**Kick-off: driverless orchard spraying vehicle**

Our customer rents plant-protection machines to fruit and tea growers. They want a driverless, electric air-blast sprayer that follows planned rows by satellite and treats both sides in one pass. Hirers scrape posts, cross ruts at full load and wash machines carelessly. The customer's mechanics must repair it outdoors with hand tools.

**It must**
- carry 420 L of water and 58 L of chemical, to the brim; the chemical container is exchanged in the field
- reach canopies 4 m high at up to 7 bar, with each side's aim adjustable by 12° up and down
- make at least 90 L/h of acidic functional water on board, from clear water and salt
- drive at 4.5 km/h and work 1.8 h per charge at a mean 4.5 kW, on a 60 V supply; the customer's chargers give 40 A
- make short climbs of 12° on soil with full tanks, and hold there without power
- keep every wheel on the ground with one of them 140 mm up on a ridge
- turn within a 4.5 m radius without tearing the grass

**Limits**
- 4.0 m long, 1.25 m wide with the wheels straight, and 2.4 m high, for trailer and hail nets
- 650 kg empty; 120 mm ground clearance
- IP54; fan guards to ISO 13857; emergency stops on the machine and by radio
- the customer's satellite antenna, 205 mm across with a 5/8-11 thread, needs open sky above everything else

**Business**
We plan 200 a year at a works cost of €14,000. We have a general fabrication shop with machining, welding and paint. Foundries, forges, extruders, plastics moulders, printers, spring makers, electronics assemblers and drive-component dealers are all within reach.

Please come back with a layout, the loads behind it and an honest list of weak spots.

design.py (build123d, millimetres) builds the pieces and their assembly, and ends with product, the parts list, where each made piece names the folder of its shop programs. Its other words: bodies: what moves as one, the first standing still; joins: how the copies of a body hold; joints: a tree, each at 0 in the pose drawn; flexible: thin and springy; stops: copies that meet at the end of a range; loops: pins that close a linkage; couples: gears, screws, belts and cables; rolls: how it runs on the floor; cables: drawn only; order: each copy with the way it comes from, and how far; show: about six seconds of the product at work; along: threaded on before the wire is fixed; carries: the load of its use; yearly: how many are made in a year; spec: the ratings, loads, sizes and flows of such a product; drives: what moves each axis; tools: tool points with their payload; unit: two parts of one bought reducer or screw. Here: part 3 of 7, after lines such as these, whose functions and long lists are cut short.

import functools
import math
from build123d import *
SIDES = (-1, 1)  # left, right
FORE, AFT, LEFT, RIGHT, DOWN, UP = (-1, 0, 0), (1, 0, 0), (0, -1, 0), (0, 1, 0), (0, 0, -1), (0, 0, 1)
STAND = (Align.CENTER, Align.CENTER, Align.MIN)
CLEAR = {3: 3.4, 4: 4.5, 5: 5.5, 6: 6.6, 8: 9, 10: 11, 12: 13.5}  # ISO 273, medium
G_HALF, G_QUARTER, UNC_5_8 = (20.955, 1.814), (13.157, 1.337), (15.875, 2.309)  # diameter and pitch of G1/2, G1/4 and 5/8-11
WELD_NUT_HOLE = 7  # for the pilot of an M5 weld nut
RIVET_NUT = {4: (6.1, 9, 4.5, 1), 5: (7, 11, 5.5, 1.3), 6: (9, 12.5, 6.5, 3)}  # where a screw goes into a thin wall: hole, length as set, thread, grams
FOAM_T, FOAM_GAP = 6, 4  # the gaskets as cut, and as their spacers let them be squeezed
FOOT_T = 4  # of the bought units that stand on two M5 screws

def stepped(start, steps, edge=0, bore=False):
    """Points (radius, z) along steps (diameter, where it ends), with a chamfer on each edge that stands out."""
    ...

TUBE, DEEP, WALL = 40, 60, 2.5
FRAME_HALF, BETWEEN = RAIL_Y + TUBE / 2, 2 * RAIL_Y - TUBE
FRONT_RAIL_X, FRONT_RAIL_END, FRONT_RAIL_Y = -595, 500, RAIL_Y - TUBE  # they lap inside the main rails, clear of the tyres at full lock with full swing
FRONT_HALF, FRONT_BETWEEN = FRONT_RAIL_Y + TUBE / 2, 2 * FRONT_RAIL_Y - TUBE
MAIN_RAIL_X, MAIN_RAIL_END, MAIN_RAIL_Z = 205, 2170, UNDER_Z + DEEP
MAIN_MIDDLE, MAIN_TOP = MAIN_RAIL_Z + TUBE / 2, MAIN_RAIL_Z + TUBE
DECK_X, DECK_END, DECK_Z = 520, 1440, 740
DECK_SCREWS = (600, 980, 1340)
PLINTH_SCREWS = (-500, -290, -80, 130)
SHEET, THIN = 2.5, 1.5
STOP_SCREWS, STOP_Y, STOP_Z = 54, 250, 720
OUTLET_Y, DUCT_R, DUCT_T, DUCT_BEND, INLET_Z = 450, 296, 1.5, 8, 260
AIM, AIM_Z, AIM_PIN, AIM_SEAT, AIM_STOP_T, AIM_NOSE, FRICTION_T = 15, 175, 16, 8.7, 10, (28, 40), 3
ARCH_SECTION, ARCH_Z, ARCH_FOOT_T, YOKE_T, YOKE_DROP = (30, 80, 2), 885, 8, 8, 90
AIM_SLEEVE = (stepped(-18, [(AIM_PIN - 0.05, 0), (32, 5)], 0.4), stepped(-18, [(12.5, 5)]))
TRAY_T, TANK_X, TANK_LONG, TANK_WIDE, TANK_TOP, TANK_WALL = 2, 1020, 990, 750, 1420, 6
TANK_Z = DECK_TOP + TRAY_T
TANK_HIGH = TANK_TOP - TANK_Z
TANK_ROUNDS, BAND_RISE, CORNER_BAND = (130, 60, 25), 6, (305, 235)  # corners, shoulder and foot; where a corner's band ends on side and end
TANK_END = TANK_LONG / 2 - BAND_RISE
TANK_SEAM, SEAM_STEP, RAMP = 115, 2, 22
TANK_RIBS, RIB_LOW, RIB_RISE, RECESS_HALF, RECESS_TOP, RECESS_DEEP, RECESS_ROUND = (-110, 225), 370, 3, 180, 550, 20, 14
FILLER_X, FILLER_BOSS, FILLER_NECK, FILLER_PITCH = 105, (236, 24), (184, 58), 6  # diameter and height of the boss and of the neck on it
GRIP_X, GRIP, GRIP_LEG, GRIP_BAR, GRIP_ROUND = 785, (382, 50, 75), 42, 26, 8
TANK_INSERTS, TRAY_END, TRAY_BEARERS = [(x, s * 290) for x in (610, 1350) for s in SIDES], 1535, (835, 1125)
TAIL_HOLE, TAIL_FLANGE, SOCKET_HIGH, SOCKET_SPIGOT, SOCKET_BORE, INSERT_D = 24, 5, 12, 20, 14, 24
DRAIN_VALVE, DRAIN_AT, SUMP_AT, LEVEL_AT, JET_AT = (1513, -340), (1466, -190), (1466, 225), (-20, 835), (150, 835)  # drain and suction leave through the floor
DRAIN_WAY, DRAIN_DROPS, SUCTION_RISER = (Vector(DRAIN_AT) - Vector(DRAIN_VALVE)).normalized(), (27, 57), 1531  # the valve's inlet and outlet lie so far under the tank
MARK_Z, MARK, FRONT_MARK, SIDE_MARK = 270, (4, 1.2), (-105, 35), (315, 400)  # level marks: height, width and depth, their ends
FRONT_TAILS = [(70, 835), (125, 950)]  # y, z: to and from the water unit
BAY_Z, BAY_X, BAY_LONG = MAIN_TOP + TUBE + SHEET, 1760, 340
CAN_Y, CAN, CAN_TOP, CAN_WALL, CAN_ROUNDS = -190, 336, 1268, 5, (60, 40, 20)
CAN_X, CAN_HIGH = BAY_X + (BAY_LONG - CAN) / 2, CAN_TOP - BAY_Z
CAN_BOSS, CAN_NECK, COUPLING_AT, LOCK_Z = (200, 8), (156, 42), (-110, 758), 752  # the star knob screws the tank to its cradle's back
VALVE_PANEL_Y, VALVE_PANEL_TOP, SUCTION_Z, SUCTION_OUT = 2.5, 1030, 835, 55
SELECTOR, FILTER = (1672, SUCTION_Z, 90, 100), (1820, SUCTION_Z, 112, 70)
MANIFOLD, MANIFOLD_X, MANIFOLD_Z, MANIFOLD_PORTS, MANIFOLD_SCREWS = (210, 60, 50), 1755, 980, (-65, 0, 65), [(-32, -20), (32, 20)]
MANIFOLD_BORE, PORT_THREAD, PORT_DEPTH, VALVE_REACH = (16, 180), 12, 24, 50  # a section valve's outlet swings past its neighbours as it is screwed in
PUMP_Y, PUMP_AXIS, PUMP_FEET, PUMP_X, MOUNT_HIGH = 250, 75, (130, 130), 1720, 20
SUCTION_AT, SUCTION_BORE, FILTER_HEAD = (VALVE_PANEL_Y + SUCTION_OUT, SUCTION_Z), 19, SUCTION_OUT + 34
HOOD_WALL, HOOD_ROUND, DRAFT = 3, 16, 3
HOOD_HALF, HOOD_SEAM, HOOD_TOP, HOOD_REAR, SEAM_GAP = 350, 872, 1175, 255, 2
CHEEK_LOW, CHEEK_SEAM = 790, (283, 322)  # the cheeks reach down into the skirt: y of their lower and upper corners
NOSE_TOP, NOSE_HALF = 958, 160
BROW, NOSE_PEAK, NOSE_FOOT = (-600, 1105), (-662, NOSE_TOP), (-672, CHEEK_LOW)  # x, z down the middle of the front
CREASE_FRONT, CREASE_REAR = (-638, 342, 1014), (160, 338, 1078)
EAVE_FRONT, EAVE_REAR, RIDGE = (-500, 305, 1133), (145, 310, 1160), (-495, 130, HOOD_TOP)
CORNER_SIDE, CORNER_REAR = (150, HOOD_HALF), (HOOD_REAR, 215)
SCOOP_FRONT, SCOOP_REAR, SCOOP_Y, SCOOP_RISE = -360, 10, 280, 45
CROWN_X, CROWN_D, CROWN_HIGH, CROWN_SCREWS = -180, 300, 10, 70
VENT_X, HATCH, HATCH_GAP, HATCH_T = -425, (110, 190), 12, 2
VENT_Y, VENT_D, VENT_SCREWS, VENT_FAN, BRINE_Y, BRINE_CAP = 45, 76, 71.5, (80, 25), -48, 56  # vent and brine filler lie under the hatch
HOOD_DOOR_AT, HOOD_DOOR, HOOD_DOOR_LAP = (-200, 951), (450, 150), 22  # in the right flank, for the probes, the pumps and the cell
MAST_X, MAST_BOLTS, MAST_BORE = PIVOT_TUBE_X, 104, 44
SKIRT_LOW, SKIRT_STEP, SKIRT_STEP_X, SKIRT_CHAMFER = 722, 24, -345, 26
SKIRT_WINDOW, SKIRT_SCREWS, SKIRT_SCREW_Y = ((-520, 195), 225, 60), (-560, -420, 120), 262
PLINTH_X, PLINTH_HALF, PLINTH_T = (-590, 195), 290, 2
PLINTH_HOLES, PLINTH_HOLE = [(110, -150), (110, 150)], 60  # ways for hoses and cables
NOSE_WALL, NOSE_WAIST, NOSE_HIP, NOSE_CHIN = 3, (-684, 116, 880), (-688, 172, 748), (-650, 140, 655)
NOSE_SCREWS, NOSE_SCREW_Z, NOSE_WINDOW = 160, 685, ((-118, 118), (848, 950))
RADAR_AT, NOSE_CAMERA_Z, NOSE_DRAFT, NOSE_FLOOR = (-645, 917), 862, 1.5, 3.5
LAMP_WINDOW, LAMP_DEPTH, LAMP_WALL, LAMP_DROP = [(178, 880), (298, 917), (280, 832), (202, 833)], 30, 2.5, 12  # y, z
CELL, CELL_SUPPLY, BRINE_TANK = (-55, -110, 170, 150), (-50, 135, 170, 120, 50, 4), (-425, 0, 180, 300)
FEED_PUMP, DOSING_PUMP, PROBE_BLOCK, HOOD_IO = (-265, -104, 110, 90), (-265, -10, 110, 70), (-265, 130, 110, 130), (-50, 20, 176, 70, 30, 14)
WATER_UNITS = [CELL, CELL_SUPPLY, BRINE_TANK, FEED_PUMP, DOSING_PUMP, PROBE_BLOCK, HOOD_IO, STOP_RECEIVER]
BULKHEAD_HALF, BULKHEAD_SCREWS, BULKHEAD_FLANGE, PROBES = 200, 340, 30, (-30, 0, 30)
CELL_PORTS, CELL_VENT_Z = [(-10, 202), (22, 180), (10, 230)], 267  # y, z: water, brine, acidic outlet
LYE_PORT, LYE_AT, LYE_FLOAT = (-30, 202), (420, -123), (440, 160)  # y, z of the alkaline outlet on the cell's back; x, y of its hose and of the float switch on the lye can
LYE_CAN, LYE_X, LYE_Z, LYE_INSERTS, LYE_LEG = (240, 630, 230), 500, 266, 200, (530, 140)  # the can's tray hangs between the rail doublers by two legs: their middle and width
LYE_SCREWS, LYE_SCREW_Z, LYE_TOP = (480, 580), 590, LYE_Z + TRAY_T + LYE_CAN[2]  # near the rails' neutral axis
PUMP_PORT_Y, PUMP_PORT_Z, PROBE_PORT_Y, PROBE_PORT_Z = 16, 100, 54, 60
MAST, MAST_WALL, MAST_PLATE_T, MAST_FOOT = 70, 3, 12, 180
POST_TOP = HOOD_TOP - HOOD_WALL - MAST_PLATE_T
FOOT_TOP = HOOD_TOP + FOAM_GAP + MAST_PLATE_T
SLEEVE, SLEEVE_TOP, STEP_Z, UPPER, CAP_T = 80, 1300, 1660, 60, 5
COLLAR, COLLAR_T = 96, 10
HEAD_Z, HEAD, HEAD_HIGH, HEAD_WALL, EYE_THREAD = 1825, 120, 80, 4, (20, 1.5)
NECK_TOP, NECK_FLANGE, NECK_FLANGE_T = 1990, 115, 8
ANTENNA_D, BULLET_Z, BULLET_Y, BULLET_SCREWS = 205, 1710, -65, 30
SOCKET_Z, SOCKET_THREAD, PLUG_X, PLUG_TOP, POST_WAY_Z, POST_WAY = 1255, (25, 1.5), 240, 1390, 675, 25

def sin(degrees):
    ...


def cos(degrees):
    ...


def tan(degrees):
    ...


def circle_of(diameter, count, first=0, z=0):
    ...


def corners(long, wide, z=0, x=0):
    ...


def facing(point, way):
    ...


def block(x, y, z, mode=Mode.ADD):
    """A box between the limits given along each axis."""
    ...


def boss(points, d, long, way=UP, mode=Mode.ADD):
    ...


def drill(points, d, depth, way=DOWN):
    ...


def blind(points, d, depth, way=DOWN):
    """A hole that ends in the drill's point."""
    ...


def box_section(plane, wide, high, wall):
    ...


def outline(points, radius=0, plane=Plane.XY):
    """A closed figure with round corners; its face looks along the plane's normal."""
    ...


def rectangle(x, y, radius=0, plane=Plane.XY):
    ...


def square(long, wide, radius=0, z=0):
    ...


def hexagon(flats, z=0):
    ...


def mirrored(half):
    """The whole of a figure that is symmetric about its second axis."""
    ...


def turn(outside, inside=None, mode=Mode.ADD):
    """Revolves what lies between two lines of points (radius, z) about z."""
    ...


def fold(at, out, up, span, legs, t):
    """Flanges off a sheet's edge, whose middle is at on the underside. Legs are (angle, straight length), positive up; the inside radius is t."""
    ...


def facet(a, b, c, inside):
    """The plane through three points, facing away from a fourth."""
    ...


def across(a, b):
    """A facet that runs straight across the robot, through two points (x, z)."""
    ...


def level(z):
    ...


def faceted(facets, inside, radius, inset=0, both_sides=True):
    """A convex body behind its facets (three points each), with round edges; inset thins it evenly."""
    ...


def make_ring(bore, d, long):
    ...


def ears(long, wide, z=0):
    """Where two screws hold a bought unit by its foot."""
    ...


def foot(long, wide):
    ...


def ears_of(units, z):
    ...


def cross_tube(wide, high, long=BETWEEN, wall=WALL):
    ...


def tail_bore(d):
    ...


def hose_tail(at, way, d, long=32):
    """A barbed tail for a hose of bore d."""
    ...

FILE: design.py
def make_fan_yoke():
    pivot, notch = OUTLET_Y - AIM_Z, AIM_NOSE[1] * sin(AIM) + AIM_STOP_T / 2 * cos(AIM)
    with BuildPart() as yoke:
        extrude(outline(mirrored([(60, -YOKE_DROP - 32), (pivot, -32), (pivot + 46, -32), (pivot + 46, -notch), (pivot + 24, -notch), (pivot + 24, notch),
                                  (pivot + 46, notch), (pivot + 46, 32), (pivot - 20, 32), (50, 32 - YOKE_DROP)]), 5), amount=YOKE_T)
        drill([(s * pivot, 0, YOKE_T) for s in SIDES], AIM_PIN + 0.4, YOKE_T)
    return yoke.part


def make_shoulder_screw():
    with BuildPart() as screw:
        turn(stepped(-38, [(12, -20), (AIM_PIN - 0.03, 0), (24, 11)], 0.6))
        extrude(hexagon(8, 5), amount=6, mode=Mode.SUBTRACT)
    return screw.part


def make_aim_sleeve():
    """It ends short of its seat, so that the lever's pull goes through the yoke."""
    with BuildPart() as sleeve:
        turn(*AIM_SLEEVE)
    return sleeve.part


def make_clamping_lever():
    with BuildPart() as lever:
        turn([(6, -40), (6, 0), (9.5, 0), (9.5, 11), (13, 11), (12, 42), (8, 45)])
        extrude(outline([(8, 24), (92, 56), (92, 66), (8, 42)], 3, Plane.XZ), amount=7, both=True)
    return lever.part


def make_stop_box():
    with BuildPart() as box:
        extrude(square(68, 68, 7), amount=53)
        boss([(0, -34, 24)], 24, 18, LEFT)  # gland
        drill([(s * STOP_SCREWS / 2, 0, 53) for s in SIDES], 9, 49)
        drill([(s * STOP_SCREWS / 2, 0, 4) for s in SIDES], CLEAR[4], 4)
    return box.part


def make_stop_button():
    with BuildPart() as button:
        turn([(14, 0), (14, 20), (20, 22), (20, 30), (14, 35)])
    return button.part


# ---------------------------------------------------------------- tanks

def rounded_box(long, wide, z, rounds, inset):
    corner, shoulder, heel = (r - inset for r in rounds)
    with BuildPart(mode=Mode.PRIVATE) as box:
        extrude(square(long - 2 * inset, wide - 2 * inset, corner, z[0] + inset), amount=z[1] - z[0] - 2 * inset)
        fillet(box.edges().group_by(Axis.Z)[-1], shoulder)
        fillet(box.edges().group_by(Axis.Z)[0], heel)
    return box.part


def filler_boss(x, z, d, high, inset):
    foot = d / 2 + high - 4
    with BuildPart(mode=Mode.PRIVATE) as pad:
        with BuildSketch(Plane.XZ):
            add(outline(mirrored([(foot + 30, z - 30), (foot + 30, z + 4 - 30 * tan(RAMP)), (foot, z + 4), (d / 2, z + high)]), 8))
            offset(amount=-inset)
            split(bisect_by=Plane.YZ)
        revolve(axis=Axis.Z)
    return pad.part.moved(Pos(x, 0, 0))


def tank_shell(inset, slim):
    """The core of the tank with a raised band at each corner; slim narrows it in plan."""
    corner, shoulder, heel = TANK_ROUNDS
    x, y = CORNER_BAND
    band = offset(outline([(x - 45 / tan(RAMP), TANK_WIDE / 2 - 45), (x + 20 / tan(RAMP), TANK_WIDE / 2 + 20), (TANK_LONG / 2 + 20, TANK_WIDE / 2 + 20),
                           (TANK_LONG / 2 + 20, y + 20 / tan(RAMP)), (TANK_LONG / 2 - 45, y - 45 / tan(RAMP))]), -inset - slim, mode=Mode.PRIVATE)
    less, floor = BAND_RISE + slim, RECESS_DEEP - TANK_END
    wall = lambda y, z, dy, dz: [(floor, y, z), (floor - RECESS_DEEP, y + dy, z + dz), (floor, y + dz, z + dy)]
    recess = faceted([across((floor, 0), (floor, 100)), across((floor - 90, 0), (floor - 90, 100)), level(-90),
                      wall(RECESS_HALF - 14, 0, 14, 0), wall(0, RECESS_TOP - 14, 0, 14)], (floor - 40, 0, 250), 14, -inset - slim)
    with BuildPart(mode=Mode.PRIVATE) as bands:
        extrude(band, amount=TANK_HIGH)
        add(rounded_box(TANK_LONG - 2 * slim, TANK_WIDE - 2 * slim, (8, TANK_HIGH - 12), (corner - slim, shoulder, heel), inset), mode=Mode.INTERSECT)
        mirror(about=Plane.XZ)
        mirror(about=Plane.YZ)
    with BuildPart(mode=Mode.PRIVATE) as shell:
        add(rounded_box(TANK_LONG - 2 * less, TANK_WIDE - 2 * less, (0, TANK_HIGH), (corner - less, shoulder, heel), inset))
        add(recess, mode=Mode.SUBTRACT)
        fillet(shell.edges(Select.NEW), RECESS_ROUND - inset)
        add(bands.part)
    return shell.part


@functools.cache
def tank_body(inset=0):
    half = TANK_WIDE / 2 - BAND_RISE + RIB_RISE - inset
    with BuildPart(mode=Mode.PRIVATE) as rib:
        extrude(rectangle((-half, half), (RIB_LOW + inset, TANK_HIGH + RIB_RISE - inset), TANK_ROUNDS[1] + RIB_RISE - inset, Plane.YZ), amount=64 - inset, both=True)
        fillet([edge for end in (0, -1) for edge in rib.edges().group_by(Axis.X)[end]], 60 - inset)
    seam_plane = Plane.XY.offset(TANK_SEAM + inset * tan(RAMP / 2))
    with BuildPart(mode=Mode.PRIVATE) as body:
        add(tank_shell(inset, 0).split(seam_plane, Keep.TOP))
        extrude(body.faces().sort_by(Axis.Z)[0], amount=2 * SEAM_STEP / tan(RAMP), taper=RAMP)
        add(tank_shell(inset, SEAM_STEP).split(seam_plane, Keep.BOTTOM))
        add([rib.part.moved(Pos(x, 0, 0)) for x in TANK_RIBS])
        add(filler_boss(FILLER_X, TANK_HIGH, *FILLER_BOSS, inset))
    return body.part


def tank_ports():
    """Where the hose tails are welded on the tank, and the way that each points: the jet, the water unit's two, the drain and the suction."""
    end = lambda z: TANK_END - SEAM_STEP * (z - TANK_Z < TANK_SEAM)
    return ([((end(z), y, z - TANK_Z), AFT) for y, z in [JET_AT]] + [((RECESS_DEEP - end(z), y, z - TANK_Z), FORE) for y, z in FRONT_TAILS]
            + [((x - TANK_X, y, 0), DOWN) for x, y in (DRAIN_AT, SUMP_AT)])


LEVEL_PORT = (TANK_END - SEAM_STEP, LEVEL_AT[0], LEVEL_AT[1] - TANK_Z)


def level_marks():
    """The ends of each mark on the tank's face, and the way that this looks. The one on the side runs out where the corner begins"""
    return [([(RECESS_DEEP - TANK_END, y, MARK_Z) for y in FRONT_MARK], FORE), ([(x, -TANK_WIDE / 2, MARK_Z) for x in SIDE_MARK], LEFT)]


def make_water_tank():
    with BuildPart() as tank:
        add(tank_body())
        add(tank_body(TANK_WALL), mode=Mode.SUBTRACT)
        drill([(FILLER_X, 0, TANK_HIGH + FILLER_BOSS[1])], FILLER_NECK[0], 10)
        for point, way in tank_ports():
            drill([point], TAIL_HOLE, 10, -Vector(way))
        drill([LEVEL_PORT], TAIL_HOLE, 10, FORE)
        drill([(x - TANK_X, y, 0) for x, y in TANK_INSERTS], INSERT_D, 10, UP)
        for (a, b), way in level_marks():
            with BuildSketch(Plane((Vector(a) + Vector(b)) / 2, x_dir=Vector(b) - Vector(a), z_dir=way)):
                SlotCenterToCenter(math.dist(a, b), MARK[0])
            extrude(amount=-MARK[1], mode=Mode.SUBTRACT)
    return tank.part


def grip_figure(foot=0):
    """The tank's handle as it lies on its side, with its feet at y = foot."""
    half, high = GRIP[0] / 2, GRIP[2]
    with BuildSketch(mode=Mode.PRIVATE) as figure:
        Polygon(*mirrored([(half - GRIP_LEG, high - GRIP_BAR), (half - GRIP_LEG, foot), (half, foot), (half, high)]), align=None)
        fillet(figure.vertices().group_by(Axis.Y)[1], 14)
        fillet(figure.vertices().group_by(Axis.Y)[-1], 25)
    return figure.sketch


def make_tank_handle():
    with BuildPart() as handle:
        extrude(grip_figure(), amount=GRIP[1] / 2, both=True)
        fillet([edge for end in (0, -1) for edge in handle.edges().group_by(Axis.Z)[end] if edge.center().Y > 0], GRIP_ROUND)
    return handle.part


def make_filler_neck(d, high):
    r = d / 2
    with BuildPart() as neck:
        turn([(r, -5), (r, 0), (r + 18, 0), (r + 18, 7), (r + 12, 9), (r + 12, high)], [(r - 8, -5), (r - 8, high - 22), (r, high - 22), (r, high)])
        with Locations(*[Rot(0, 0, 30 * k) * Pos(r + 13, 0, 6) for k in range(12)]):
            Box(6, 6, high - 6, align=STAND)
    return neck.part


def filler_lid(d):
    """Its origin is where it seats on the neck."""
    r = d / 2
    turn([(r, -18), (r, 0), (r + 20, 0), (r + 20, 10), (r + 8, 14), (0, 14)], [(r - 18, -18), (r - 18, 9), (0, 9)])


def make_tank_lid():
    with BuildPart() as lid:
        filler_lid(FILLER_NECK[0])
        turn([(48, 14), (46, 19), (0, 20)], [(0, 14)])  # breather
    return lid.part


def make_can_lid():
    with BuildPart() as lid:
        filler_lid(CAN_NECK[0])
        turn(stepped(14, [(30, 20), (10, 37)]))
    return lid.part


def make_filler_basket():
    r = FILLER_NECK[0] / 2 - 9
    with BuildPart() as basket:
        turn([(r - 14, -170), (r, 0), (r + 8, 0), (r + 8, 4)], [(0, -170), (0, -168), (r - 16, -168), (r - 2, 4)])
        with Locations(*[Rot(0, 0, 30 * k) * Pos(0, 0, -150) for k in range(6)]):
            Box(2 * r, 18, 120, align=STAND, mode=Mode.SUBTRACT)  # windows of mesh
    return basket.part


def weld_flange(bore, inside=TANK_WALL):
    turn(stepped(-inside, [(TAIL_HOLE, 0), (46, TAIL_FLANGE)]), stepped(-inside, [(bore, TAIL_FLANGE)]))


def make_tank_tail(bore):
    with BuildPart() as fitting:
        weld_flange(tail_bore(bore))
        hose_tail((0, 0, TAIL_FLANGE), UP, bore)
    return fitting.part


def make_jet_tail():
    """Its jet sweeps the tank's floor."""
    with BuildPart() as fitting:
        weld_flange(6, 20)
        hose_tail((0, 0, TAIL_FLANGE), UP, 12)
    return fitting.part


def make_drain_tail():
    with BuildPart() as fitting:
        weld_flange(tail_bore(16))
        boss([(0, 0, TAIL_FLANGE)], 26, DRAIN_DROPS[0] + 6)
        hose_tail((10, 0, DRAIN_DROPS[0]), AFT, 16, 34)
        drill([(0, 0, 0)], tail_bore(16), DRAIN_DROPS[0] + 7, UP)
        drill([(0, 0, DRAIN_DROPS[0])], tail_bore(16) - 0.5, 14, AFT)
    return fitting.part


def make_tank_socket():
    with BuildPart() as fitting:
        turn(stepped(-SOCKET_SPIGOT, [(TAIL_HOLE, 0), (46, SOCKET_HIGH)]), stepped(-SOCKET_SPIGOT, [(SOCKET_BORE, 0), (G_HALF[0], SOCKET_HIGH)]))
    return fitting.part


def make_tank_insert():
    with BuildPart() as insert:
        Cylinder(INSERT_D / 2, 26, align=STAND)
        drill([(0, 0, 0)], 8, 20, UP)
    return insert.part


def make_sensor(thread, d, long):
    with BuildPart() as sensor:
        extrude(hexagon(d + 3), amount=10)
        turn(stepped(-10, [(thread, 0), (d, long - 12), (12, long)]))
    return sensor.part


def make_tank_tray():
    t, half = TRAY_T, FRAME_HALF - TRAY_T
    with BuildPart() as tray:
        extrude(rectangle((DECK_X, TRAY_END), (-half, half)), amount=t)
        for s in SIDES:
            fold(((DECK_X + TRAY_END) / 2, s * half, 0), (0, s, 0), UP, TRAY_END - DECK_X, [(-90, 32)], t)
            drill([(x, s * (FRAME_HALF + t), -TUBE / 2) for x in DECK_SCREWS], CLEAR[6], t, (0, -s, 0))
        for x in (690, 980, 1270):
            for y in (-195, 0, 195):
                extrude(rectangle((x - 100, x + 100), (y - 70, y + 70), 40), amount=t, mode=Mode.SUBTRACT)
        drill([(*p, t) for p in TANK_INSERTS], CLEAR[8], t)
        extrude(rectangle((DRAIN_AT[0] - 28, DRAIN_AT[0] + 28), (DRAIN_AT[1] - 50, DRAIN_AT[1] + 28), 12), amount=t, mode=Mode.SUBTRACT)
        extrude(rectangle((SUCTION_RISER - 20, TRAY_END + 20), (SUCTION_AT[0] - 24, SUCTION_AT[0] + 24), 12), amount=t, mode=Mode.SUBTRACT)
        drill([(*SUMP_AT, t)], 56, t)
        drill([(*DRAIN_VALVE, t)], 24.5, t)
    return tray.part


def make_tray_bearer():
    with BuildPart() as tube:
        cross_tube(TUBE, TUBE, BETWEEN - 6, THIN)
    return tube.part


def make_drain_valve():
    """It hangs under the tray, so that the tank runs empty through it. Its seat is left off"""
    with BuildPart() as valve:
        turn(stepped(-DRAIN_DROPS[1] - 13, [(38, -TRAY_T), (24, 22), (20, 76), (10, 100)], 0.5))
        drill([(0, 0, 8 - DRAIN_DROPS[0])], 16, DRAIN_DROPS[1] - DRAIN_DROPS[0] + 16)
        for drop in DRAIN_DROPS:
            hose_tail((16, 0, -drop), AFT, 16, 28)
            drill([(0, 0, -drop)], tail_bore(16) - 0.5, 20, AFT)
    return valve.part


def make_drain_nut():
    with BuildPart() as nut:
        turn(stepped(0, [(44, 22), (38, 58), (26, 75)], 1), stepped(0, [(24, 24), (21, 75)]))
    return nut.part


def make_drain_knob():
    with BuildPart() as knob:
        turn([(22, 76), (27, 84), (27, 116), (21, 124)])
        drill(circle_of(62, 8, z=124), 12, 48)
        drill([(0, 0, 76)], 9.96, 25, UP)
    return knob.part


@functools.cache
def can_body(inset=0):
    with BuildPart(mode=Mode.PRIVATE) as body:
        add(rounded_box(CAN, CAN, (0, CAN_HIGH), CAN_ROUNDS, inset))
        add(filler_boss(0, CAN_HIGH, *CAN_BOSS, inset))
    return body.part


COUPLING_PORT = (-CAN / 2, COUPLING_AT[0] - CAN_Y, COUPLING_AT[1] - BAY_Z)
LOCK_PORT = (CAN / 2, 0, LOCK_Z - BAY_Z)


def make_chemical_tank():
    with BuildPart() as tank:
        add(can_body())
        add(can_body(CAN_WALL), mode=Mode.SUBTRACT)
        drill([(0, 0, CAN_HIGH + CAN_BOSS[1])], CAN_NECK[0], 10)
        drill([COUPLING_PORT], TAIL_HOLE, 8, AFT)
        drill([LOCK_PORT], INSERT_D, 8, FORE)
    return tank.part


def make_pick_up_pipe():
    """It is pushed into the tank's socket, and reaches along y to 3 mm above the floor."""
    axis, reach = -2 * SOCKET_SPIGOT, COUPLING_PORT[2] - CAN_WALL - 3
    with BuildPart() as pipe:
        turn(stepped(axis, [(17, -SOCKET_SPIGOT), (SOCKET_BORE + 0.05, -6)], 0.5))
        boss([(0, -10, axis)], 18, reach + 10, RIGHT)
        drill([(0, reach, axis)], 14, reach + 7, LEFT)
        drill([(0, 0, axis)], 11, -axis, UP)
    return pipe.part


def make_coupling_plug():
    with BuildPart() as plug:
        extrude(hexagon(27), amount=8)
        turn(stepped(-10, [(G_HALF[0], 8), (18, 26)]))
        drill([(0, 0, -10)], 13, 36, UP)
    return plug.part


def make_coupling_socket():
    with BuildPart() as socket:
        turn(stepped(8, [(32, 50)], 1))
        hose_tail((13, 0, 36), AFT, 16, 34)
        drill([(0, 0, 8)], 18, 35, UP)
        drill([(0, 0, 36)], tail_bore(16), 16, AFT)
    return socket.part


def make_cradle():
    t, half = SHEET, BAY_LONG / 2 - SHEET
    with BuildPart() as cradle:
        extrude(square(2 * half, 2 * half), amount=-t)
        for way, high in ((FORE, 28), (AFT, LOCK_Z + 18 - BAY_Z), (LEFT, 18), (RIGHT, 28)):
            fold(Vector(way) * half - Vector(0, 0, t), way, UP, 2 * half - 4 * t, [(90, high)], t)
        drill([(0, 0, 0)], 220, t)
        drill([(BAY_LONG / 2, 0, LOCK_Z - BAY_Z)], CLEAR[8], t, AFT)
    return cradle.part


def make_star_knob():
    with BuildPart() as knob:
        turn([(4, -20), (4, 0), (9, 0), (9, 9), (16, 11), (16, 19), (13, 21)])
        drill(circle_of(38, 6, z=21), 11, 21)
    return knob.part


# ---------------------------------------------------------------- pump bay

def panel_screws():
    """x and z of the screws in the valve panel."""
    return [(x + u, z - v) for x, z, long, wide in (SELECTOR, FILTER) for u, v, _ in ears(long, wide)] + [(MANIFOLD_X + u, MANIFOLD_Z - v) for u, v in MANIFOLD_SCREWS]


def make_pump_deck():
    t, edge = SHEET, VALVE_PANEL_Y + SHEET
    with BuildPart() as deck:
        extrude(rectangle((BAY_X - BAY_LONG / 2, BAY_X + BAY_LONG / 2), (edge, FRAME_HALF - 5)), amount=-t)
        fold((BAY_X, edge, -t), LEFT, UP, BAY_LONG, [(90, VALVE_PANEL_TOP - BAY_Z - t)], t)
        extrude(rectangle((BAY_X - 100, BAY_X + 100), (18, 150), 25), amount=-t, mode=Mode.SUBTRACT)  # the filter's bowl comes out through it
        drill([(x, y + PUMP_Y, 0) for x, y, _ in corners(*PUMP_FEET, x=PUMP_X)], RIVET_NUT[6][0], t)
        drill([(x, VALVE_PANEL_Y, z - BAY_Z) for x, z in panel_screws()], RIVET_NUT[5][0], t, LEFT)
    return deck.part


def make_pump_mount():
    with BuildPart() as mount:
        turn(stepped(-15, [(6, 0), (25, MOUNT_HIGH)]))
        drill([(0, 0, MOUNT_HIGH)], 6, 8)
    return mount.part


def make_spray_pump():
    z = PUMP_AXIS
    with BuildPart() as pump:
        extrude(square(PUMP_FEET[0] + 26, PUMP_FEET[1] + 26, 8), amount=FOOT_T)
        block((-60, 60), (-30, 30), (0, z - 40))
        for x, d, long in ((-120, 96, 20), (-100, 108, 150), (50, 90, 20), (70, 136, 56), (126, 110, 12)):
            boss([(x, 0, z)], d, long, AFT)
        boss([(126, y, z + v) for y, v, _ in circle_of(123, 6)], 10, 6, AFT)
        block((-80, -20), (-25, 25), (z, z + 72))  # terminal box
        boss([(100, 0, z)], 34, 76)
        hose_tail((138, -30, z), AFT, SUCTION_BORE)
        hose_tail((100, 0, z + 76), UP, 12)
        drill(corners(*PUMP_FEET, FOOT_T), CLEAR[6], FOOT_T)
    return pump.part


def make_selector_valve():
    with BuildPart() as valve:
        foot(*SELECTOR[2:])
        extrude(square(56, 56, 10, FOOT_T), amount=SUCTION_OUT + 24)
        extrude(square(64, 70, 12, SUCTION_OUT + 28), amount=52)  # motor
        for way, bore in ((FORE, SUCTION_BORE), (AFT, SUCTION_BORE), (RIGHT, 16)):
            hose_tail(Vector(way) * 28 + Vector(0, 0, SUCTION_OUT), way, bore)
    return valve.part


def make_suction_filter():
    with BuildPart() as strainer:
        foot(*FILTER[2:])
        block((-30, 30), (-22, 22), (FOOT_T, FILTER_HEAD))
        boss([(0, 22, SUCTION_OUT)], 76, 16, RIGHT)
        boss([(0, 38, SUCTION_OUT)], 66, 80, RIGHT)  # bowl
        for way in (FORE, AFT):
            hose_tail(Vector(way) * 30 + Vector(0, 0, SUCTION_OUT), way, SUCTION_BORE)
    return strainer.part


def manifold_ports():
    """Point, way in and thread of each port: regulator; section valve, inlet and section valve; sensor, gauge and damper."""
    long, high, deep = MANIFOLD
    return ([((-long / 2, 0, deep / 2), AFT, G_HALF)] + [((x, 0, deep), DOWN, G_HALF) for x in MANIFOLD_PORTS]
            + [((x, -high / 2, deep / 2), RIGHT, size) for x, size in zip(MANIFOLD_PORTS, (G_QUARTER, G_QUARTER, G_HALF))])


def make_manifold():
    long, high, deep = MANIFOLD
    with BuildPart() as manifold:
        Box(*MANIFOLD, align=STAND)
        blind([(-long / 2, 0, deep / 2)], *MANIFOLD_BORE, AFT)
        for point, way, (d, pitch) in manifold_ports():
            drill([point], d, PORT_THREAD, way)
            blind([point], round(d - pitch, 1), PORT_DEPTH, way)
        drill([(*p, deep) for p in MANIFOLD_SCREWS], CLEAR[5], deep)
    return manifold.part


def make_regulator():
    with BuildPart() as valve:
        turn(stepped(-10, [(G_HALF[0], 0), (40, 38)], 1))
        for d, low, long in ((36, 0, 50), (14, 50, 14), (46, 64, 22)):
            boss([(low, 0, 19)], d, long, AFT)  # spring housing, spindle, knob
        hose_tail((0, 18, 19), RIGHT, 12)
        drill([(0, 0, 26)], 12, 36)
        drill([(0, 0, 19)], tail_bore(12), 20, RIGHT)
    return valve.part


def make_section_valve():
    with BuildPart() as valve:
        turn(stepped(-10, [(G_HALF[0], 0), (30, 40), (44, 76), (16, 82)], 1))
        block((-16, 16), (-16, 16), (44, 72))
        boss([(0, 0, 58)], 20, 34, RIGHT)  # plug
        boss([(0, 0, 26)], 22, VALVE_REACH - 32, LEFT)
        hose_tail((0, 32 - VALVE_REACH, 26), LEFT, 12)
        drill([(0, 0, 32)], 12, 42)
        drill([(0, 0, 26)], tail_bore(12), VALVE_REACH - 32, LEFT)
    return valve.part


def make_inlet_tail():
    with BuildPart() as fitting:
        extrude(hexagon(27), amount=8)
        boss([(0, 0, 0)], G_HALF[0], 10, DOWN)
        drill([(0, 0, 8)], tail_bore(12), 18)
        hose_tail((0, 0, 8), UP, 12)
    return fitting.part


def make_gauge():
    with BuildPart() as gauge:
        turn(stepped(-10, [(G_QUARTER[0], 0), (18, 26)]))
        boss([(0, -12, 54)], 63, 26, RIGHT)
    return gauge.part


def make_damper():
    with BuildPart() as damper:
        turn(stepped(-10, [(G_HALF[0], 0), (30, 40), (10, 122)]))
        with Locations((0, 0, 78)):
            Sphere(32)
    return damper.part


# ---------------------------------------------------------------- hood

def leaning(a, b, z, way):
    """A facet over the line from a to b (x, y) at height z, with draft upward (way 1) or downward (-1)."""
    inward = (Vector(b) - Vector(a)).normalized().rotate(Axis.Z, -90) * 100 * tan(DRAFT)
    return [(*a, z), (*b, z), (a[0] + inward.X, a[1] + inward.Y, z + 100 * way)]


CHEEK = [(NOSE_PEAK[0], NOSE_HALF, NOSE_TOP), CREASE_FRONT, (NOSE_FOOT[0], NOSE_HALF, CHEEK_LOW)]
CHEEK_PLANE = facet(*CHEEK, (0, 0, HOOD_SEAM))
FLANK = [(0, HOOD_HALF, HOOD_SEAM), CREASE_FRONT, CREASE_REAR]
FLANK_PLANE = facet(*FLANK, (0, 0, HOOD_SEAM))
DOOR_CUT = Vector(-FLANK_PLANE.z_dir.X, FLANK_PLANE.z_dir.Y, -FLANK_PLANE.z_dir.Z)  # the door's opening is square to the other flank
FRONT_CUT = Vector(cos(DRAFT), 0, sin(DRAFT))  # the front's openings are square to the rear wall

@functools.cache
def hood_room():
    """The space inside the hood, with a margin below its rim."""
    shell = faceted([
        FLANK, [CREASE_FRONT, CREASE_REAR, EAVE_FRONT], [EAVE_FRONT, EAVE_REAR, RIDGE], CHEEK,
        leaning(CORNER_SIDE, CORNER_REAR, HOOD_SEAM, 1), leaning(CORNER_REAR, (HOOD_REAR, 0), HOOD_SEAM, 1)[::-1],
        level(HOOD_TOP), across(BROW, (RIDGE[0], HOOD_TOP)), across(BROW, NOSE_PEAK), across(NOSE_PEAK, NOSE_FOOT), level(CHEEK_LOW - 60)],
        (-200, 0, 950), HOOD_ROUND, HOOD_WALL)
    slope = (CREASE_REAR[2] - CREASE_FRONT[2]) / (CREASE_REAR[0] - CREASE_FRONT[0])
    ledge = lambda x, y, rise: (x, y, CREASE_FRONT[2] + slope * (x - CREASE_FRONT[0]) + rise)
    near, far = ledge(SCOOP_FRONT + 70, SCOOP_Y, SCOOP_RISE), ledge(SCOOP_REAR - 30, SCOOP_Y, SCOOP_RISE)
    lips = ledge(SCOOP_FRONT, CREASE_FRONT[1], 12), ledge(SCOOP_REAR + 30, CREASE_FRONT[1], 12)
    scoop = faceted([
        [near, far, lips[0]], [near, far, (near[0], SCOOP_Y - 15, HOOD_TOP)], [near, lips[0], (SCOOP_FRONT, SCOOP_Y, HOOD_TOP)],
        [far, lips[1], (SCOOP_REAR + 60, SCOOP_Y, HOOD_TOP)], level(HOOD_TOP + 60), [(0, 420, 0), (100, 420, 0), (0, 420, 100)]],
        (-150, 340, 1150), HOOD_ROUND, -HOOD_WALL, both_sides=False)
    with BuildPart(mode=Mode.PRIVATE) as room:
        add(shell)
        add([scoop, scoop.mirror(Plane.XZ)], mode=Mode.SUBTRACT)
        fillet(room.edges(Select.NEW), 10)
        with Locations((CROWN_X, 0, HOOD_TOP - HOOD_WALL - CROWN_HIGH)):
            Cone(CROWN_D / 2 + 30, CROWN_D / 2 - 30, 2 * CROWN_HIGH, align=STAND)
    return room.part


def on_cheek(y, z):
    """The point of the cheek's face that is seen at y, z."""
    normal = CHEEK_PLANE.z_dir
    return Vector((normal.dot(CHEEK_PLANE.origin) - normal.Y * y - normal.Z * z) / normal.X, y, z)


def front_plane():
    return Plane((NOSE_FOOT[0] - 20, 0, CHEEK_LOW), x_dir=RIGHT, z_dir=FRONT_CUT)


def front_openings():
    """Outlines of the windows for the nose's sensors and the two lamps, in front_plane()."""
    seen = lambda point: tuple(front_plane().to_local_coords(Vector(point)))[:2]
    lamps = [[seen((on_cheek(y, z).X, s * y, z)) for y, z in LAMP_WINDOW] for s in SIDES]
    (left, right), (low, high) = NOSE_WINDOW
    return [[seen((NOSE_FOOT[0], y, z)) for y, z in ((left, low), (right, low), (right, high), (left, high))], *lamps]


def vent_screws(x=VENT_X, z=0):
    return [(u, v + VENT_Y, z) for u, v, _ in corners(VENT_SCREWS, VENT_SCREWS, x=x)]


def roof_holes():
    """Points and diameters of the holes in the hood's top."""
    return [([(MAST_X, 0)], MAST_BORE + 16), ([p[:2] for p in corners(MAST_BOLTS, MAST_BOLTS, x=MAST_X)], 20), ([(VENT_X, VENT_Y)], VENT_D),
            ([(VENT_X, BRINE_Y)], BRINE_CAP + 8), ([p[:2] for p in vent_screws()], CLEAR[4]), ([(CROWN_X, s * CROWN_SCREWS / 2) for s in SIDES], CLEAR[6])]


def hood_door_plane(way=FLANK_PLANE.z_dir):
    middle = FLANK_PLANE.intersect(Axis((HOOD_DOOR_AT[0], 0, HOOD_DOOR_AT[1]), RIGHT))
    return Plane(middle, x_dir=way.cross(Vector(UP)), z_dir=way)


def hood_door_opening():
    return hood_door_plane(DOOR_CUT) * square(*[size - 2 * HOOD_DOOR_LAP for size in HOOD_DOOR], 20)


def hood_door_screws(z=0):
    return [(k * (HOOD_DOOR[0] / 2 - HOOD_DOOR_LAP), s * (HOOD_DOOR[1] - HOOD_DOOR_LAP) / 2, z) for k in (-1, 0, 1) for s in SIDES]


def make_hood_door():
    with BuildPart() as door:
        extrude(square(*HOOD_DOOR, 15), amount=HOOD_WALL)
        drill(hood_door_screws(HOOD_WALL), CLEAR[4], HOOD_WALL)
    return door.part


def seam(gap, beyond=0):
    """The seam as seen from the front, from the robot's middle out to its side; beyond lets its slanted part run on."""
    low, high = (Vector(y + gap / 2, z - gap) for y, z in zip(CHEEK_SEAM, (CHEEK_LOW, HOOD_SEAM)))
    return [tuple(low)[:2], tuple(high + (high - low) * beyond)[:2], (HOOD_HALF + 20, HOOD_SEAM - gap)]


def make_hood():
    with BuildPart() as hood:
        add(hood_room())
        offset(amount=HOOD_WALL, kind=Kind.ARC)
        add(hood_room(), mode=Mode.SUBTRACT)
        extrude(outline(mirrored([*seam(0), (HOOD_HALF + 20, 0)]), plane=Plane.YZ), amount=1000, both=True, mode=Mode.SUBTRACT)
        block((0, 1000), (-400, 400), (0, HOOD_SEAM), Mode.SUBTRACT)
        for points in front_openings():
            extrude(outline(points, 6, front_plane()), amount=90, mode=Mode.SUBTRACT)
        for points, d in roof_holes():
            drill([(*p, HOOD_TOP + 20) for p in points], d, 40)
        extrude(hood_door_opening(), amount=15, both=True, mode=Mode.SUBTRACT)
        drill([hood_door_plane().from_local_coords(p) for p in hood_door_screws(1)], RIVET_NUT[4][0], HOOD_WALL + 2, -FLANK_PLANE.z_dir)
    return hood.part


@functools.cache
def skirt_room():
    """The space inside the skirt, with a margin above its rim: a shallow tub behind and a deeper one in front."""
    cheek = [tuple(on_cheek(y, CHEEK_LOW))[:2] for y in (NOSE_HALF, HOOD_HALF)]
    sides = [((NOSE_FOOT[0], 0), cheek[0], CHEEK_LOW), (*cheek, CHEEK_LOW), ((0, HOOD_HALF), CORNER_SIDE, HOOD_SEAM), (CORNER_SIDE, CORNER_REAR, HOOD_SEAM),
             (CORNER_REAR, (HOOD_REAR, 0), HOOD_SEAM)]
    walls = [leaning(a, b, z, -1) for a, b, z in sides]

    def chamfer_under(wall, floor):
        plane = facet(*wall, (-200, 0, HOOD_SEAM))
        a, b = (Vector(p) + (Vector(wall[2]) - Vector(wall[0])) * (p[2] - floor - SKIRT_CHAMFER) / 100 for p in wall[:2])
        return [tuple(a), tuple(b), tuple(a - Vector(plane.z_dir.X, plane.z_dir.Y, 1) * SKIRT_CHAMFER)]

    high = SKIRT_LOW + SKIRT_STEP
    ramp = across((SKIRT_STEP_X, SKIRT_LOW), (SKIRT_STEP_X + 1.5 * SKIRT_STEP, high))
    with BuildPart(mode=Mode.PRIVATE) as room:
        add(faceted([*walls, *[chamfer_under(w, high) for w in walls], level(high), level(HOOD_SEAM + 60)], (-200, 0, 820), HOOD_ROUND, HOOD_WALL))
        split(bisect_by=Plane.YZ.offset(SKIRT_STEP_X - 100), keep=Keep.TOP)
        add(faceted([*walls[:3], *[chamfer_under(w, SKIRT_LOW) for w in walls[:3]], level(SKIRT_LOW), ramp, level(HOOD_SEAM + 60)], (-500, 0, 820), HOOD_ROUND, HOOD_WALL))
    return room.part


def make_skirt():
    window_x, window_half, radius = SKIRT_WINDOW
    with BuildPart() as skirt:
        add(skirt_room())
        offset(amount=HOOD_WALL, kind=Kind.ARC)
        add(skirt_room(), mode=Mode.SUBTRACT)
        block((-1000, 1000), (-400, 400), (HOOD_SEAM - SEAM_GAP, 1000), Mode.SUBTRACT)
        extrude(outline(mirrored(seam(SEAM_GAP, 0.15)[:2]), plane=Plane.YZ.offset(NOSE_FOOT[0])), amount=60, both=True, mode=Mode.SUBTRACT)  # the hood's cheeks reach into this notch
        extrude(rectangle(window_x, (-window_half, window_half), radius, Plane.XY.offset(SKIRT_LOW - 1)), amount=40, mode=Mode.SUBTRACT)
        drill([(x, s * SKIRT_SCREW_Y, SKIRT_LOW + 35) for x in SKIRT_SCREWS for s in SIDES], CLEAR[6], 40)
    return skirt.part


def make_plinth():
    t = PLINTH_T
    long, middle, half, high = PLINTH_X[1] - PLINTH_X[0] - 2 * t, sum(PLINTH_X) / 2 + t, PLINTH_HALF - 2 * t, SKIRT_LOW - MAIN_TOP
    with BuildPart() as plinth:
        extrude(rectangle((PLINTH_X[0] + 2 * t, PLINTH_X[1]), (-half, half)), amount=-t)
        for s in SIDES:
            fold((middle, s * half, -t), (0, s, 0), UP, long, [(-90, high - 4 * t), (90, FRONT_HALF - 3 - PLINTH_HALF - t)], t)
        fold((PLINTH_X[0] + 2 * t, 0, -t), FORE, UP, 2 * half - 4 * t, [(-90, SKIRT_LOW - MAIN_RAIL_Z - 10)], t)
        extrude(rectangle((MAST_X - 80, PLINTH_X[1] + 20), (-80, 80), 10), amount=-t, mode=Mode.SUBTRACT)  # for the mast's post
        drill([(x, s * FRONT_RAIL_Y, t - high) for x in PLINTH_SCREWS for s in SIDES], CLEAR[6], t)
        drill(plinth_nuts(0), WELD_NUT_HOLE, t)
        drill([(*p, 0) for p in PLINTH_HOLES], PLINTH_HOLE, t)
        drill([(PLINTH_X[0], s * NOSE_SCREWS / 2, NOSE_SCREW_Z - SKIRT_LOW) for s in SIDES], WELD_NUT_HOLE, t, AFT)
    return plinth.part


def bulkhead_screws(z=0):
    return [(CROWN_X, s * BULKHEAD_SCREWS / 2, z) for s in SIDES]


def plinth_nuts(z):
    return [(x, s * SKIRT_SCREW_Y, z) for x in SKIRT_SCREWS for s in SIDES] + ears_of(WATER_UNITS, z) + bulkhead_screws(z)


def make_bulkhead():
    """It lies flat, y up; both flanges point to the rear."""
    t, high = PLINTH_T, HOOD_TOP + CROWN_HIGH - HOOD_WALL - SKIRT_LOW
    with BuildPart() as wall:
        extrude(outline(mirrored([(BULKHEAD_HALF, 2 * t), (BULKHEAD_HALF, 120), (60, high - 60), (60, high - 2 * t)])), amount=t)
        fold((0, 2 * t, 0), LEFT, UP, 2 * BULKHEAD_HALF, [(90, BULKHEAD_FLANGE - 2 * t)], t)
        fold((0, high - 2 * t, 0), RIGHT, UP, 120, [(90, BULKHEAD_FLANGE - 2 * t)], t)
        extrude(outline(mirrored([(165, 70), (165, 140), (35, high - 70)]), 15), amount=t, mode=Mode.SUBTRACT)
        drill([(s * BULKHEAD_SCREWS / 2, 0, 18) for s in SIDES], CLEAR[5], t, RIGHT)
        drill([(s * CROWN_SCREWS / 2, high, 18) for s in SIDES], WELD_NUT_HOLE, t, LEFT)
    return wall.part


def make_hatch():
    with BuildPart() as hatch:
        extrude(square(*HATCH), amount=HATCH_T)
        fold((-HATCH[0] / 2, 0, 0), FORE, UP, HATCH[1], [(-25, 20)], HATCH_T)
        drill(vent_screws(0, HATCH_T), CLEAR[4], HATCH_T)
    return hatch.part


def make_hatch_standoff():
    with BuildPart() as standoff:
        extrude(hexagon(7), amount=HATCH_GAP)
        drill([(0, 0, 0)], 4, HATCH_GAP, UP)
    return standoff.part


def make_vent_fan():
    size, deep = VENT_FAN
    with BuildPart() as fan:
        extrude(square(size, size, 4), amount=deep)
        drill([(0, 0, deep)], VENT_D, deep)
        drill(corners(VENT_SCREWS, VENT_SCREWS, deep), CLEAR[4], deep)
        Cylinder(17, deep - 3, align=STAND)
        for k in range(2):
            Box(size - 2, 4, 3, rotation=(0, 0, 90 * k), align=STAND)
        with Locations(*[Rot(0, 0, 360 * k / 7) * Pos(25, 0, 13) * Rot(40, 0, 0) for k in range(7)]):
            Box(20, 16, 1)
    return fan.part


@functools.cache
def nose_body(inset):
    waist, hip, chin, back = NOSE_WAIST, NOSE_HIP, NOSE_CHIN, across((-500, 0), (-500, 100))
    flank = lambda a, b: [a, b, (a[0] + 30, a[1] + 9, a[2])]
    drafted = lambda point, way: across(point[::2], (point[0] + 100, point[2] + way * 100 * tan(NOSE_DRAFT)))
    brim = (NOSE_PEAK[0] - 12, NOSE_HALF - 4, NOSE_TOP)
    with BuildPart(mode=Mode.PRIVATE) as body:
        add(faceted([across(brim[::2], waist[::2]), flank(brim, waist), drafted(brim, 1), level(waist[2] - 40), back], (-600, 0, 920), 5, inset))
        add(faceted([across(waist[::2], hip[::2]), across(hip[::2], chin[::2]), flank(waist, hip), [hip, chin, (hip[0] + 30, hip[1] + 3, hip[2])],
                     level(waist[2] + 6), drafted(chin, -1), back], (-600, 0, 780), 5, inset))
    return body.part


def funnel(wall):
    """The recess that the radar looks out of."""
    x, z = RADAR_AT
    low, high = (x - 41, 100, z - 30), (x - 41, 135, z + 33)
    return faceted([across((x, 0), (x, 100)), across((x - 60, 0), (x - 60, 100)), across(low[::2], (x, z - 23)), across(high[::2], (x, z + 23)), [low, high, (x, 42, z - 23)]],
                   (x - 20, 0, z), 3, -wall)


def screw_wells(d, x):
    """They widen toward the front."""
    with BuildPart(mode=Mode.PRIVATE) as wells:
        with Locations(*[facing((x, s * NOSE_SCREWS / 2, NOSE_SCREW_Z), FORE) for s in SIDES]):
            Cone(d / 2, d / 2 + 90 * tan(NOSE_DRAFT), 90, align=STAND)
    return wells.part


def nose_recesses():
    with BuildPart(mode=Mode.PRIVATE) as recesses:
        add([funnel(0), screw_wells(11, PLINTH_X[0] - NOSE_FLOOR)])
        boss([(NOSE_WAIST[0] + 1, 0, NOSE_CAMERA_Z)], 24, 10, FORE)
    return recesses.part


def behind_nose():
    """The room of hood, skirt and plinth, which the nose's rear edge follows."""
    x, gap = NOSE_FOOT[0], 1.5
    with BuildPart(mode=Mode.PRIVATE) as room:
        extrude(outline([(PLINTH_X[0], 600), (PLINTH_X[0], SKIRT_LOW - 3 * gap), (x + SKIRT_CHAMFER - gap, SKIRT_LOW - gap), (x, SKIRT_LOW + SKIRT_CHAMFER - gap), (x - gap, CHEEK_LOW),
                         (NOSE_PEAK[0] - gap, NOSE_TOP + 5), (NOSE_PEAK[0] - gap, 1000), (0, 1000), (0, 600)], plane=Plane.XZ), amount=300, both=True)
    return room.part


def make_nose():
    with BuildPart() as nose:
        add(nose_body(0))
        add(nose_body(NOSE_WALL), mode=Mode.SUBTRACT)
        add(behind_nose(), mode=Mode.SUBTRACT)
        add([funnel(NOSE_WALL), screw_wells(16, PLINTH_X[0])])
        with Locations(facing((NOSE_WAIST[0] + 1 + NOSE_FLOOR, 0, NOSE_CAMERA_Z), FORE)):
            Cone(14.5, 15, 10, align=STAND)
        add(nose_body(0), mode=Mode.INTERSECT)
        add(nose_recesses(), mode=Mode.SUBTRACT)
        drill([(RADAR_AT[0], 0, RADAR_AT[1]), (NOSE_WAIST[0], 0, NOSE_CAMERA_Z)], 12.5, 10, AFT)
        drill([(PLINTH_X[0], s * NOSE_SCREWS / 2, NOSE_SCREW_Z) for s in SIDES], CLEAR[5], NOSE_FLOOR, FORE)
    return nose.part


def make_radar():
    with BuildPart() as radar:
        extrude(square(70, 38, 6), amount=14)
        boss([(0, 0, 0)], 12, 14, DOWN)
    return radar.part


def make_nose_camera():
    with BuildPart() as camera:
        turn([(6, -14), (6, 0), (11.5, 0), (11.5, 6), (17, 7), (17, 24), (14, 27), (9, 27), (9, 24)])
    return camera.part


def lamp_plane():
    """On the inside of the right cheek, x along the lamp's upper edge."""
    a, b = (on_cheek(*p) for p in LAMP_WINDOW[:2])
    return Plane((a + b) / 2, x_dir=b - a, z_dir=CHEEK_PLANE.z_dir).offset(-HOOD_WALL)


def lamp_housing(side):
    corners_seen = [tuple(lamp_plane().to_local_coords(on_cheek(*p)))[:2] for p in LAMP_WINDOW]
    rim = outline([(x, side * y) for x, y in corners_seen], 8)
    with BuildPart() as housing:
        extrude(offset(rim, 7, mode=Mode.PRIVATE), amount=-LAMP_WALL)
        extrude(offset(rim, -1, mode=Mode.PRIVATE), amount=-LAMP_DEPTH)
        extrude(offset(rim, -1, mode=Mode.PRIVATE), amount=HOOD_WALL)
        extrude(Pos(0, 0, LAMP_WALL - LAMP_DEPTH) * offset(rim, -1 - LAMP_WALL, mode=Mode.PRIVATE), amount=2 * LAMP_DEPTH, mode=Mode.SUBTRACT)
        drill([(0, side * LAMP_DROP, 0)], 8, LAMP_DEPTH)
    return housing.part


def make_left_lamp_housing():
    return lamp_housing(-1)


def make_right_lamp_housing():
    return lamp_housing(1)


def make_lamp():
    with BuildPart() as lamp:
        with BuildSketch():
            SlotOverall(92, 14)
        extrude(amount=LAMP_DEPTH - LAMP_WALL)
    return lamp.part


# ---------------------------------------------------------------- functional-water unit

def make_cell():
    """Five chambers between two end plates, held by tie bolts."""
    with BuildPart() as cell:
        foot(*CELL[2:])
        for s in SIDES:
            block((-65, 65), (s * 38, s * 54), (FOOT_T, 270))
        for k in range(5):
            block((-50, 50), (-37 + 15 * k, -23 + 15 * k), (20, 255))
        block((-46, 46), (-38, 38), (24, 251))  # plates and membranes
        boss([(x, -62, z) for x in (-57, 57) for z in (40, 137, 235)], 9, 124, RIGHT)
        for y, z in CELL_PORTS:
            hose_tail((-50, y, z), FORE, 8, 30)
        hose_tail((50, *LYE_PORT), AFT, 8, 30)
        boss([(x, 0, 255) for x in (-25, 25)], 12, 25)  # terminals
        boss([(0, 0, CELL_VENT_Z)], 24, 16, DOWN)  # hydrogen
        drill([(0, 0, CELL_VENT_Z)], G_QUARTER[0], 11)
    return cell.part


def make_brine_tank():
    with BuildPart() as tank:
        extrude(square(BRINE_TANK[2] - 20, BRINE_TANK[3] - 44, 25), amount=250)
        fillet(tank.edges().group_by(Axis.Z)[-1], 20)
        top = HOOD_TOP + HATCH_GAP - 2 - SKIRT_LOW
        boss([(0, BRINE_Y, 250)], BRINE_CAP - 8, top - 250)
        boss([(0, BRINE_Y, top)], BRINE_CAP, 22, DOWN)
        foot(*BRINE_TANK[2:])
        hose_tail((30, -70, 250), UP, 5, 25)
        extrude(square(BRINE_TANK[2] - 26, BRINE_TANK[3] - 50, 22, FOOT_T), amount=228, mode=Mode.SUBTRACT)
    return tank.part


def make_lye_can():
    """Full, it opens its float switch. The float and the cock's plug are left off"""
    long, wide, high = LYE_CAN
    inlet, switch = ((x - LYE_X, y, high) for x, y in (LYE_AT, LYE_FLOAT))
    inserts = [(0, s * LYE_INSERTS, 0) for s in SIDES]
    with BuildPart() as can:
        extrude(square(long, wide, 25), amount=high)
        fillet(can.edges().group_by(Axis.Z)[-1], 8)
        extrude(square(long - 8, wide - 8, 21, 4), amount=high - 8, mode=Mode.SUBTRACT)
        boss(inserts, 24, 26)
        drill(inserts, 8, 20, UP)
        boss([(0, 0, high)], 50, 14)  # vented cap
        boss([switch], 27, 20)
        boss([(-80, -wide / 2, 30)], 20, 40, LEFT)  # drain cock
        boss([(-80, -wide / 2 - 20, 30)], 12, 28)
        hose_tail(inlet, UP, 8, 30)
        drill([inlet], tail_bore(8), 4)
    return can.part


def make_lye_tray():
    t, (long, wide, _), half = TRAY_T, LYE_CAN, BETWEEN / 2 - 2 * TRAY_T
    with BuildPart() as tray:
        extrude(square(long + 4, 2 * half), amount=t)
        for s in SIDES:
            fold((s * (long / 2 + 2), 0, 0), (s, 0, 0), UP, wide - 30, [(90, 20)], t)
            fold((LYE_LEG[0] - LYE_X, s * half, 0), (0, s, 0), UP, LYE_LEG[1], [(90, LYE_SCREW_Z + 12 - LYE_Z - 2 * t)], t)
            drill([(x - LYE_X, s * BETWEEN / 2, LYE_SCREW_Z - LYE_Z) for x in LYE_SCREWS], CLEAR[6], t, (0, -s, 0))
        drill([(0, s * LYE_INSERTS, t) for s in SIDES], CLEAR[8], t)
    return tray.part


def make_hose_fitting(d, long, bore):
    """A valve or switch on a G1/4 stud, with a hose tail on top. Its works are left off"""
    with BuildPart() as fitting:
        extrude(hexagon(17), amount=8)
        turn(stepped(-10, [(G_QUARTER[0], 8), (d, long)], 0.5))
        drill([(0, 0, long)], tail_bore(bore), long + 10)
        hose_tail((0, 0, long), UP, bore, 25)
    return fitting.part


def make_small_pump(long, wide, bore, tapped_outlet=False):
    """A motor under its pump head, with inlet and outlet on top."""
    with BuildPart() as pump:
        foot(long, wide)
        Cylinder(wide / 2 - 10, 70, align=STAND)
        extrude(square(wide - 10, wide - 10, 10, 70), amount=PUMP_PORT_Z - 70)
        hose_tail((0, PUMP_PORT_Y, PUMP_PORT_Z), UP, bore, 25)
        if tapped_outlet:
            drill([(0, -PUMP_PORT_Y, PUMP_PORT_Z)], G_QUARTER[0], 11)
        else:
            hose_tail((0, -PUMP_PORT_Y, PUMP_PORT_Z), UP, bore, 25)
    return pump.part


def make_probe_block():
    with BuildPart() as cell:
        foot(*PROBE_BLOCK[2:])
        block((-22, 22), (-65, 65), (FOOT_T, PROBE_PORT_Z))
        for d, deep in ((G_QUARTER[0], 11), (5.6, 28)):
            drill([(0, s * PROBE_PORT_Y, PROBE_PORT_Z) for s in SIDES], d, deep)
        drill([(0, -57, 35)], 6, 114, RIGHT)
        drill([(0, y, PROBE_PORT_Z) for y in PROBES], 20, 35)
    return cell.part


def make_probe():
    with BuildPart() as probe:
        turn([(3, -28), (6, -24), (6, -14), (10, -14), (10, 0), (13, 0), (13, 12), (9, 14), (9, 70), (5, 80)])
    return probe.part


# ---------------------------------------------------------------- mast

def square_tube(size, high, wall=MAST_WALL):
    extrude(box_section(Plane.XY, size, size, wall), amount=high)


def make_mast_post():
    with BuildPart() as tube:
        square_tube(MAST, POST_TOP - MAIN_RAIL_Z)
        drill([(MAST / 2, 0, POST_WAY_Z - MAIN_RAIL_Z)], POST_WAY, MAST_WALL, FORE)
    return tube.part


def flange_plate(size, thick, bore, holes=0):
    with BuildPart() as plate:
        extrude(square(size, size, size / 12), amount=thick)
        drill([(0, 0, thick)], bore, thick)
        if holes:
            drill(corners(MAST_BOLTS, MAST_BOLTS, thick), holes, thick)
    return plate.part


def make_post_plate():
    return flange_plate(MAST_BOLTS + 36, MAST_PLATE_T, MAST_BORE, 10)


def make_mast_gasket():
    return flange_plate(MAST_FOOT - 6, FOAM_T, MAST_BORE + 16, 20)


def make_mast_foot():
    return flange_plate(MAST_FOOT, MAST_PLATE_T, MAST_BORE, CLEAR[10])


def make_step_plate():
    return flange_plate(MAST + 14, CAP_T, MAST_BORE)


def make_head_plate():
    return flange_plate(HEAD + 12, CAP_T, MAST_BORE)


def make_mast_sleeve():
    with BuildPart() as tube:
        square_tube(SLEEVE, SLEEVE_TOP - FOOT_TOP, 4)
        drill([(SLEEVE / 2, 0, SOCKET_Z - FOOT_TOP)], SOCKET_THREAD[0], 4, FORE)
    return tube.part


def make_sleeve_collar():
    """Closes the gap between sleeve and tube."""
    with BuildPart() as collar:
        extrude(square(COLLAR, COLLAR, 12), amount=COLLAR_T)
        extrude(square(MAST + 1, MAST + 1, 2 * MAST_WALL), amount=COLLAR_T, mode=Mode.SUBTRACT)
    return collar.part


def make_mast_gusset():
    with BuildPart() as gusset:
        extrude(outline([(0, 0), (42, 0), (42, 8), (10, 45), (0, 45)]), amount=CAP_T)
    return gusset.part


def make_mast_tube():
    with BuildPart() as tube:
        square_tube(MAST, STEP_Z - FOOT_TOP)
        drill([(MAST / 2, 0, SOCKET_Z - FOOT_TOP)], 20, MAST_WALL, FORE)
    return tube.part


def make_upper_tube():
    with BuildPart() as tube:
        square_tube(UPPER, HEAD_Z - STEP_Z - 2 * CAP_T)
        for d, way in ((CLEAR[5], LEFT), (11, RIGHT)):  # the screws' heads and the key pass the right wall
            drill([(0, 0, BULLET_Z + s * BULLET_SCREWS / 2 - STEP_Z - CAP_T) for s in SIDES], d, UPPER, way)
    return tube.part


def make_head_tube():
    with BuildPart() as tube:
        square_tube(HEAD, HEAD_HIGH, HEAD_WALL)
        for way in (FORE, AFT, LEFT, RIGHT):
            drill([(0, 0, HEAD_HIGH / 2)], EYE_THREAD[0], HEAD, way)
    return tube.part


def make_neck_tube():
    return make_ring(UPPER - 2 * MAST_WALL, UPPER, NECK_TOP - HEAD_Z - HEAD_HIGH - CAP_T)
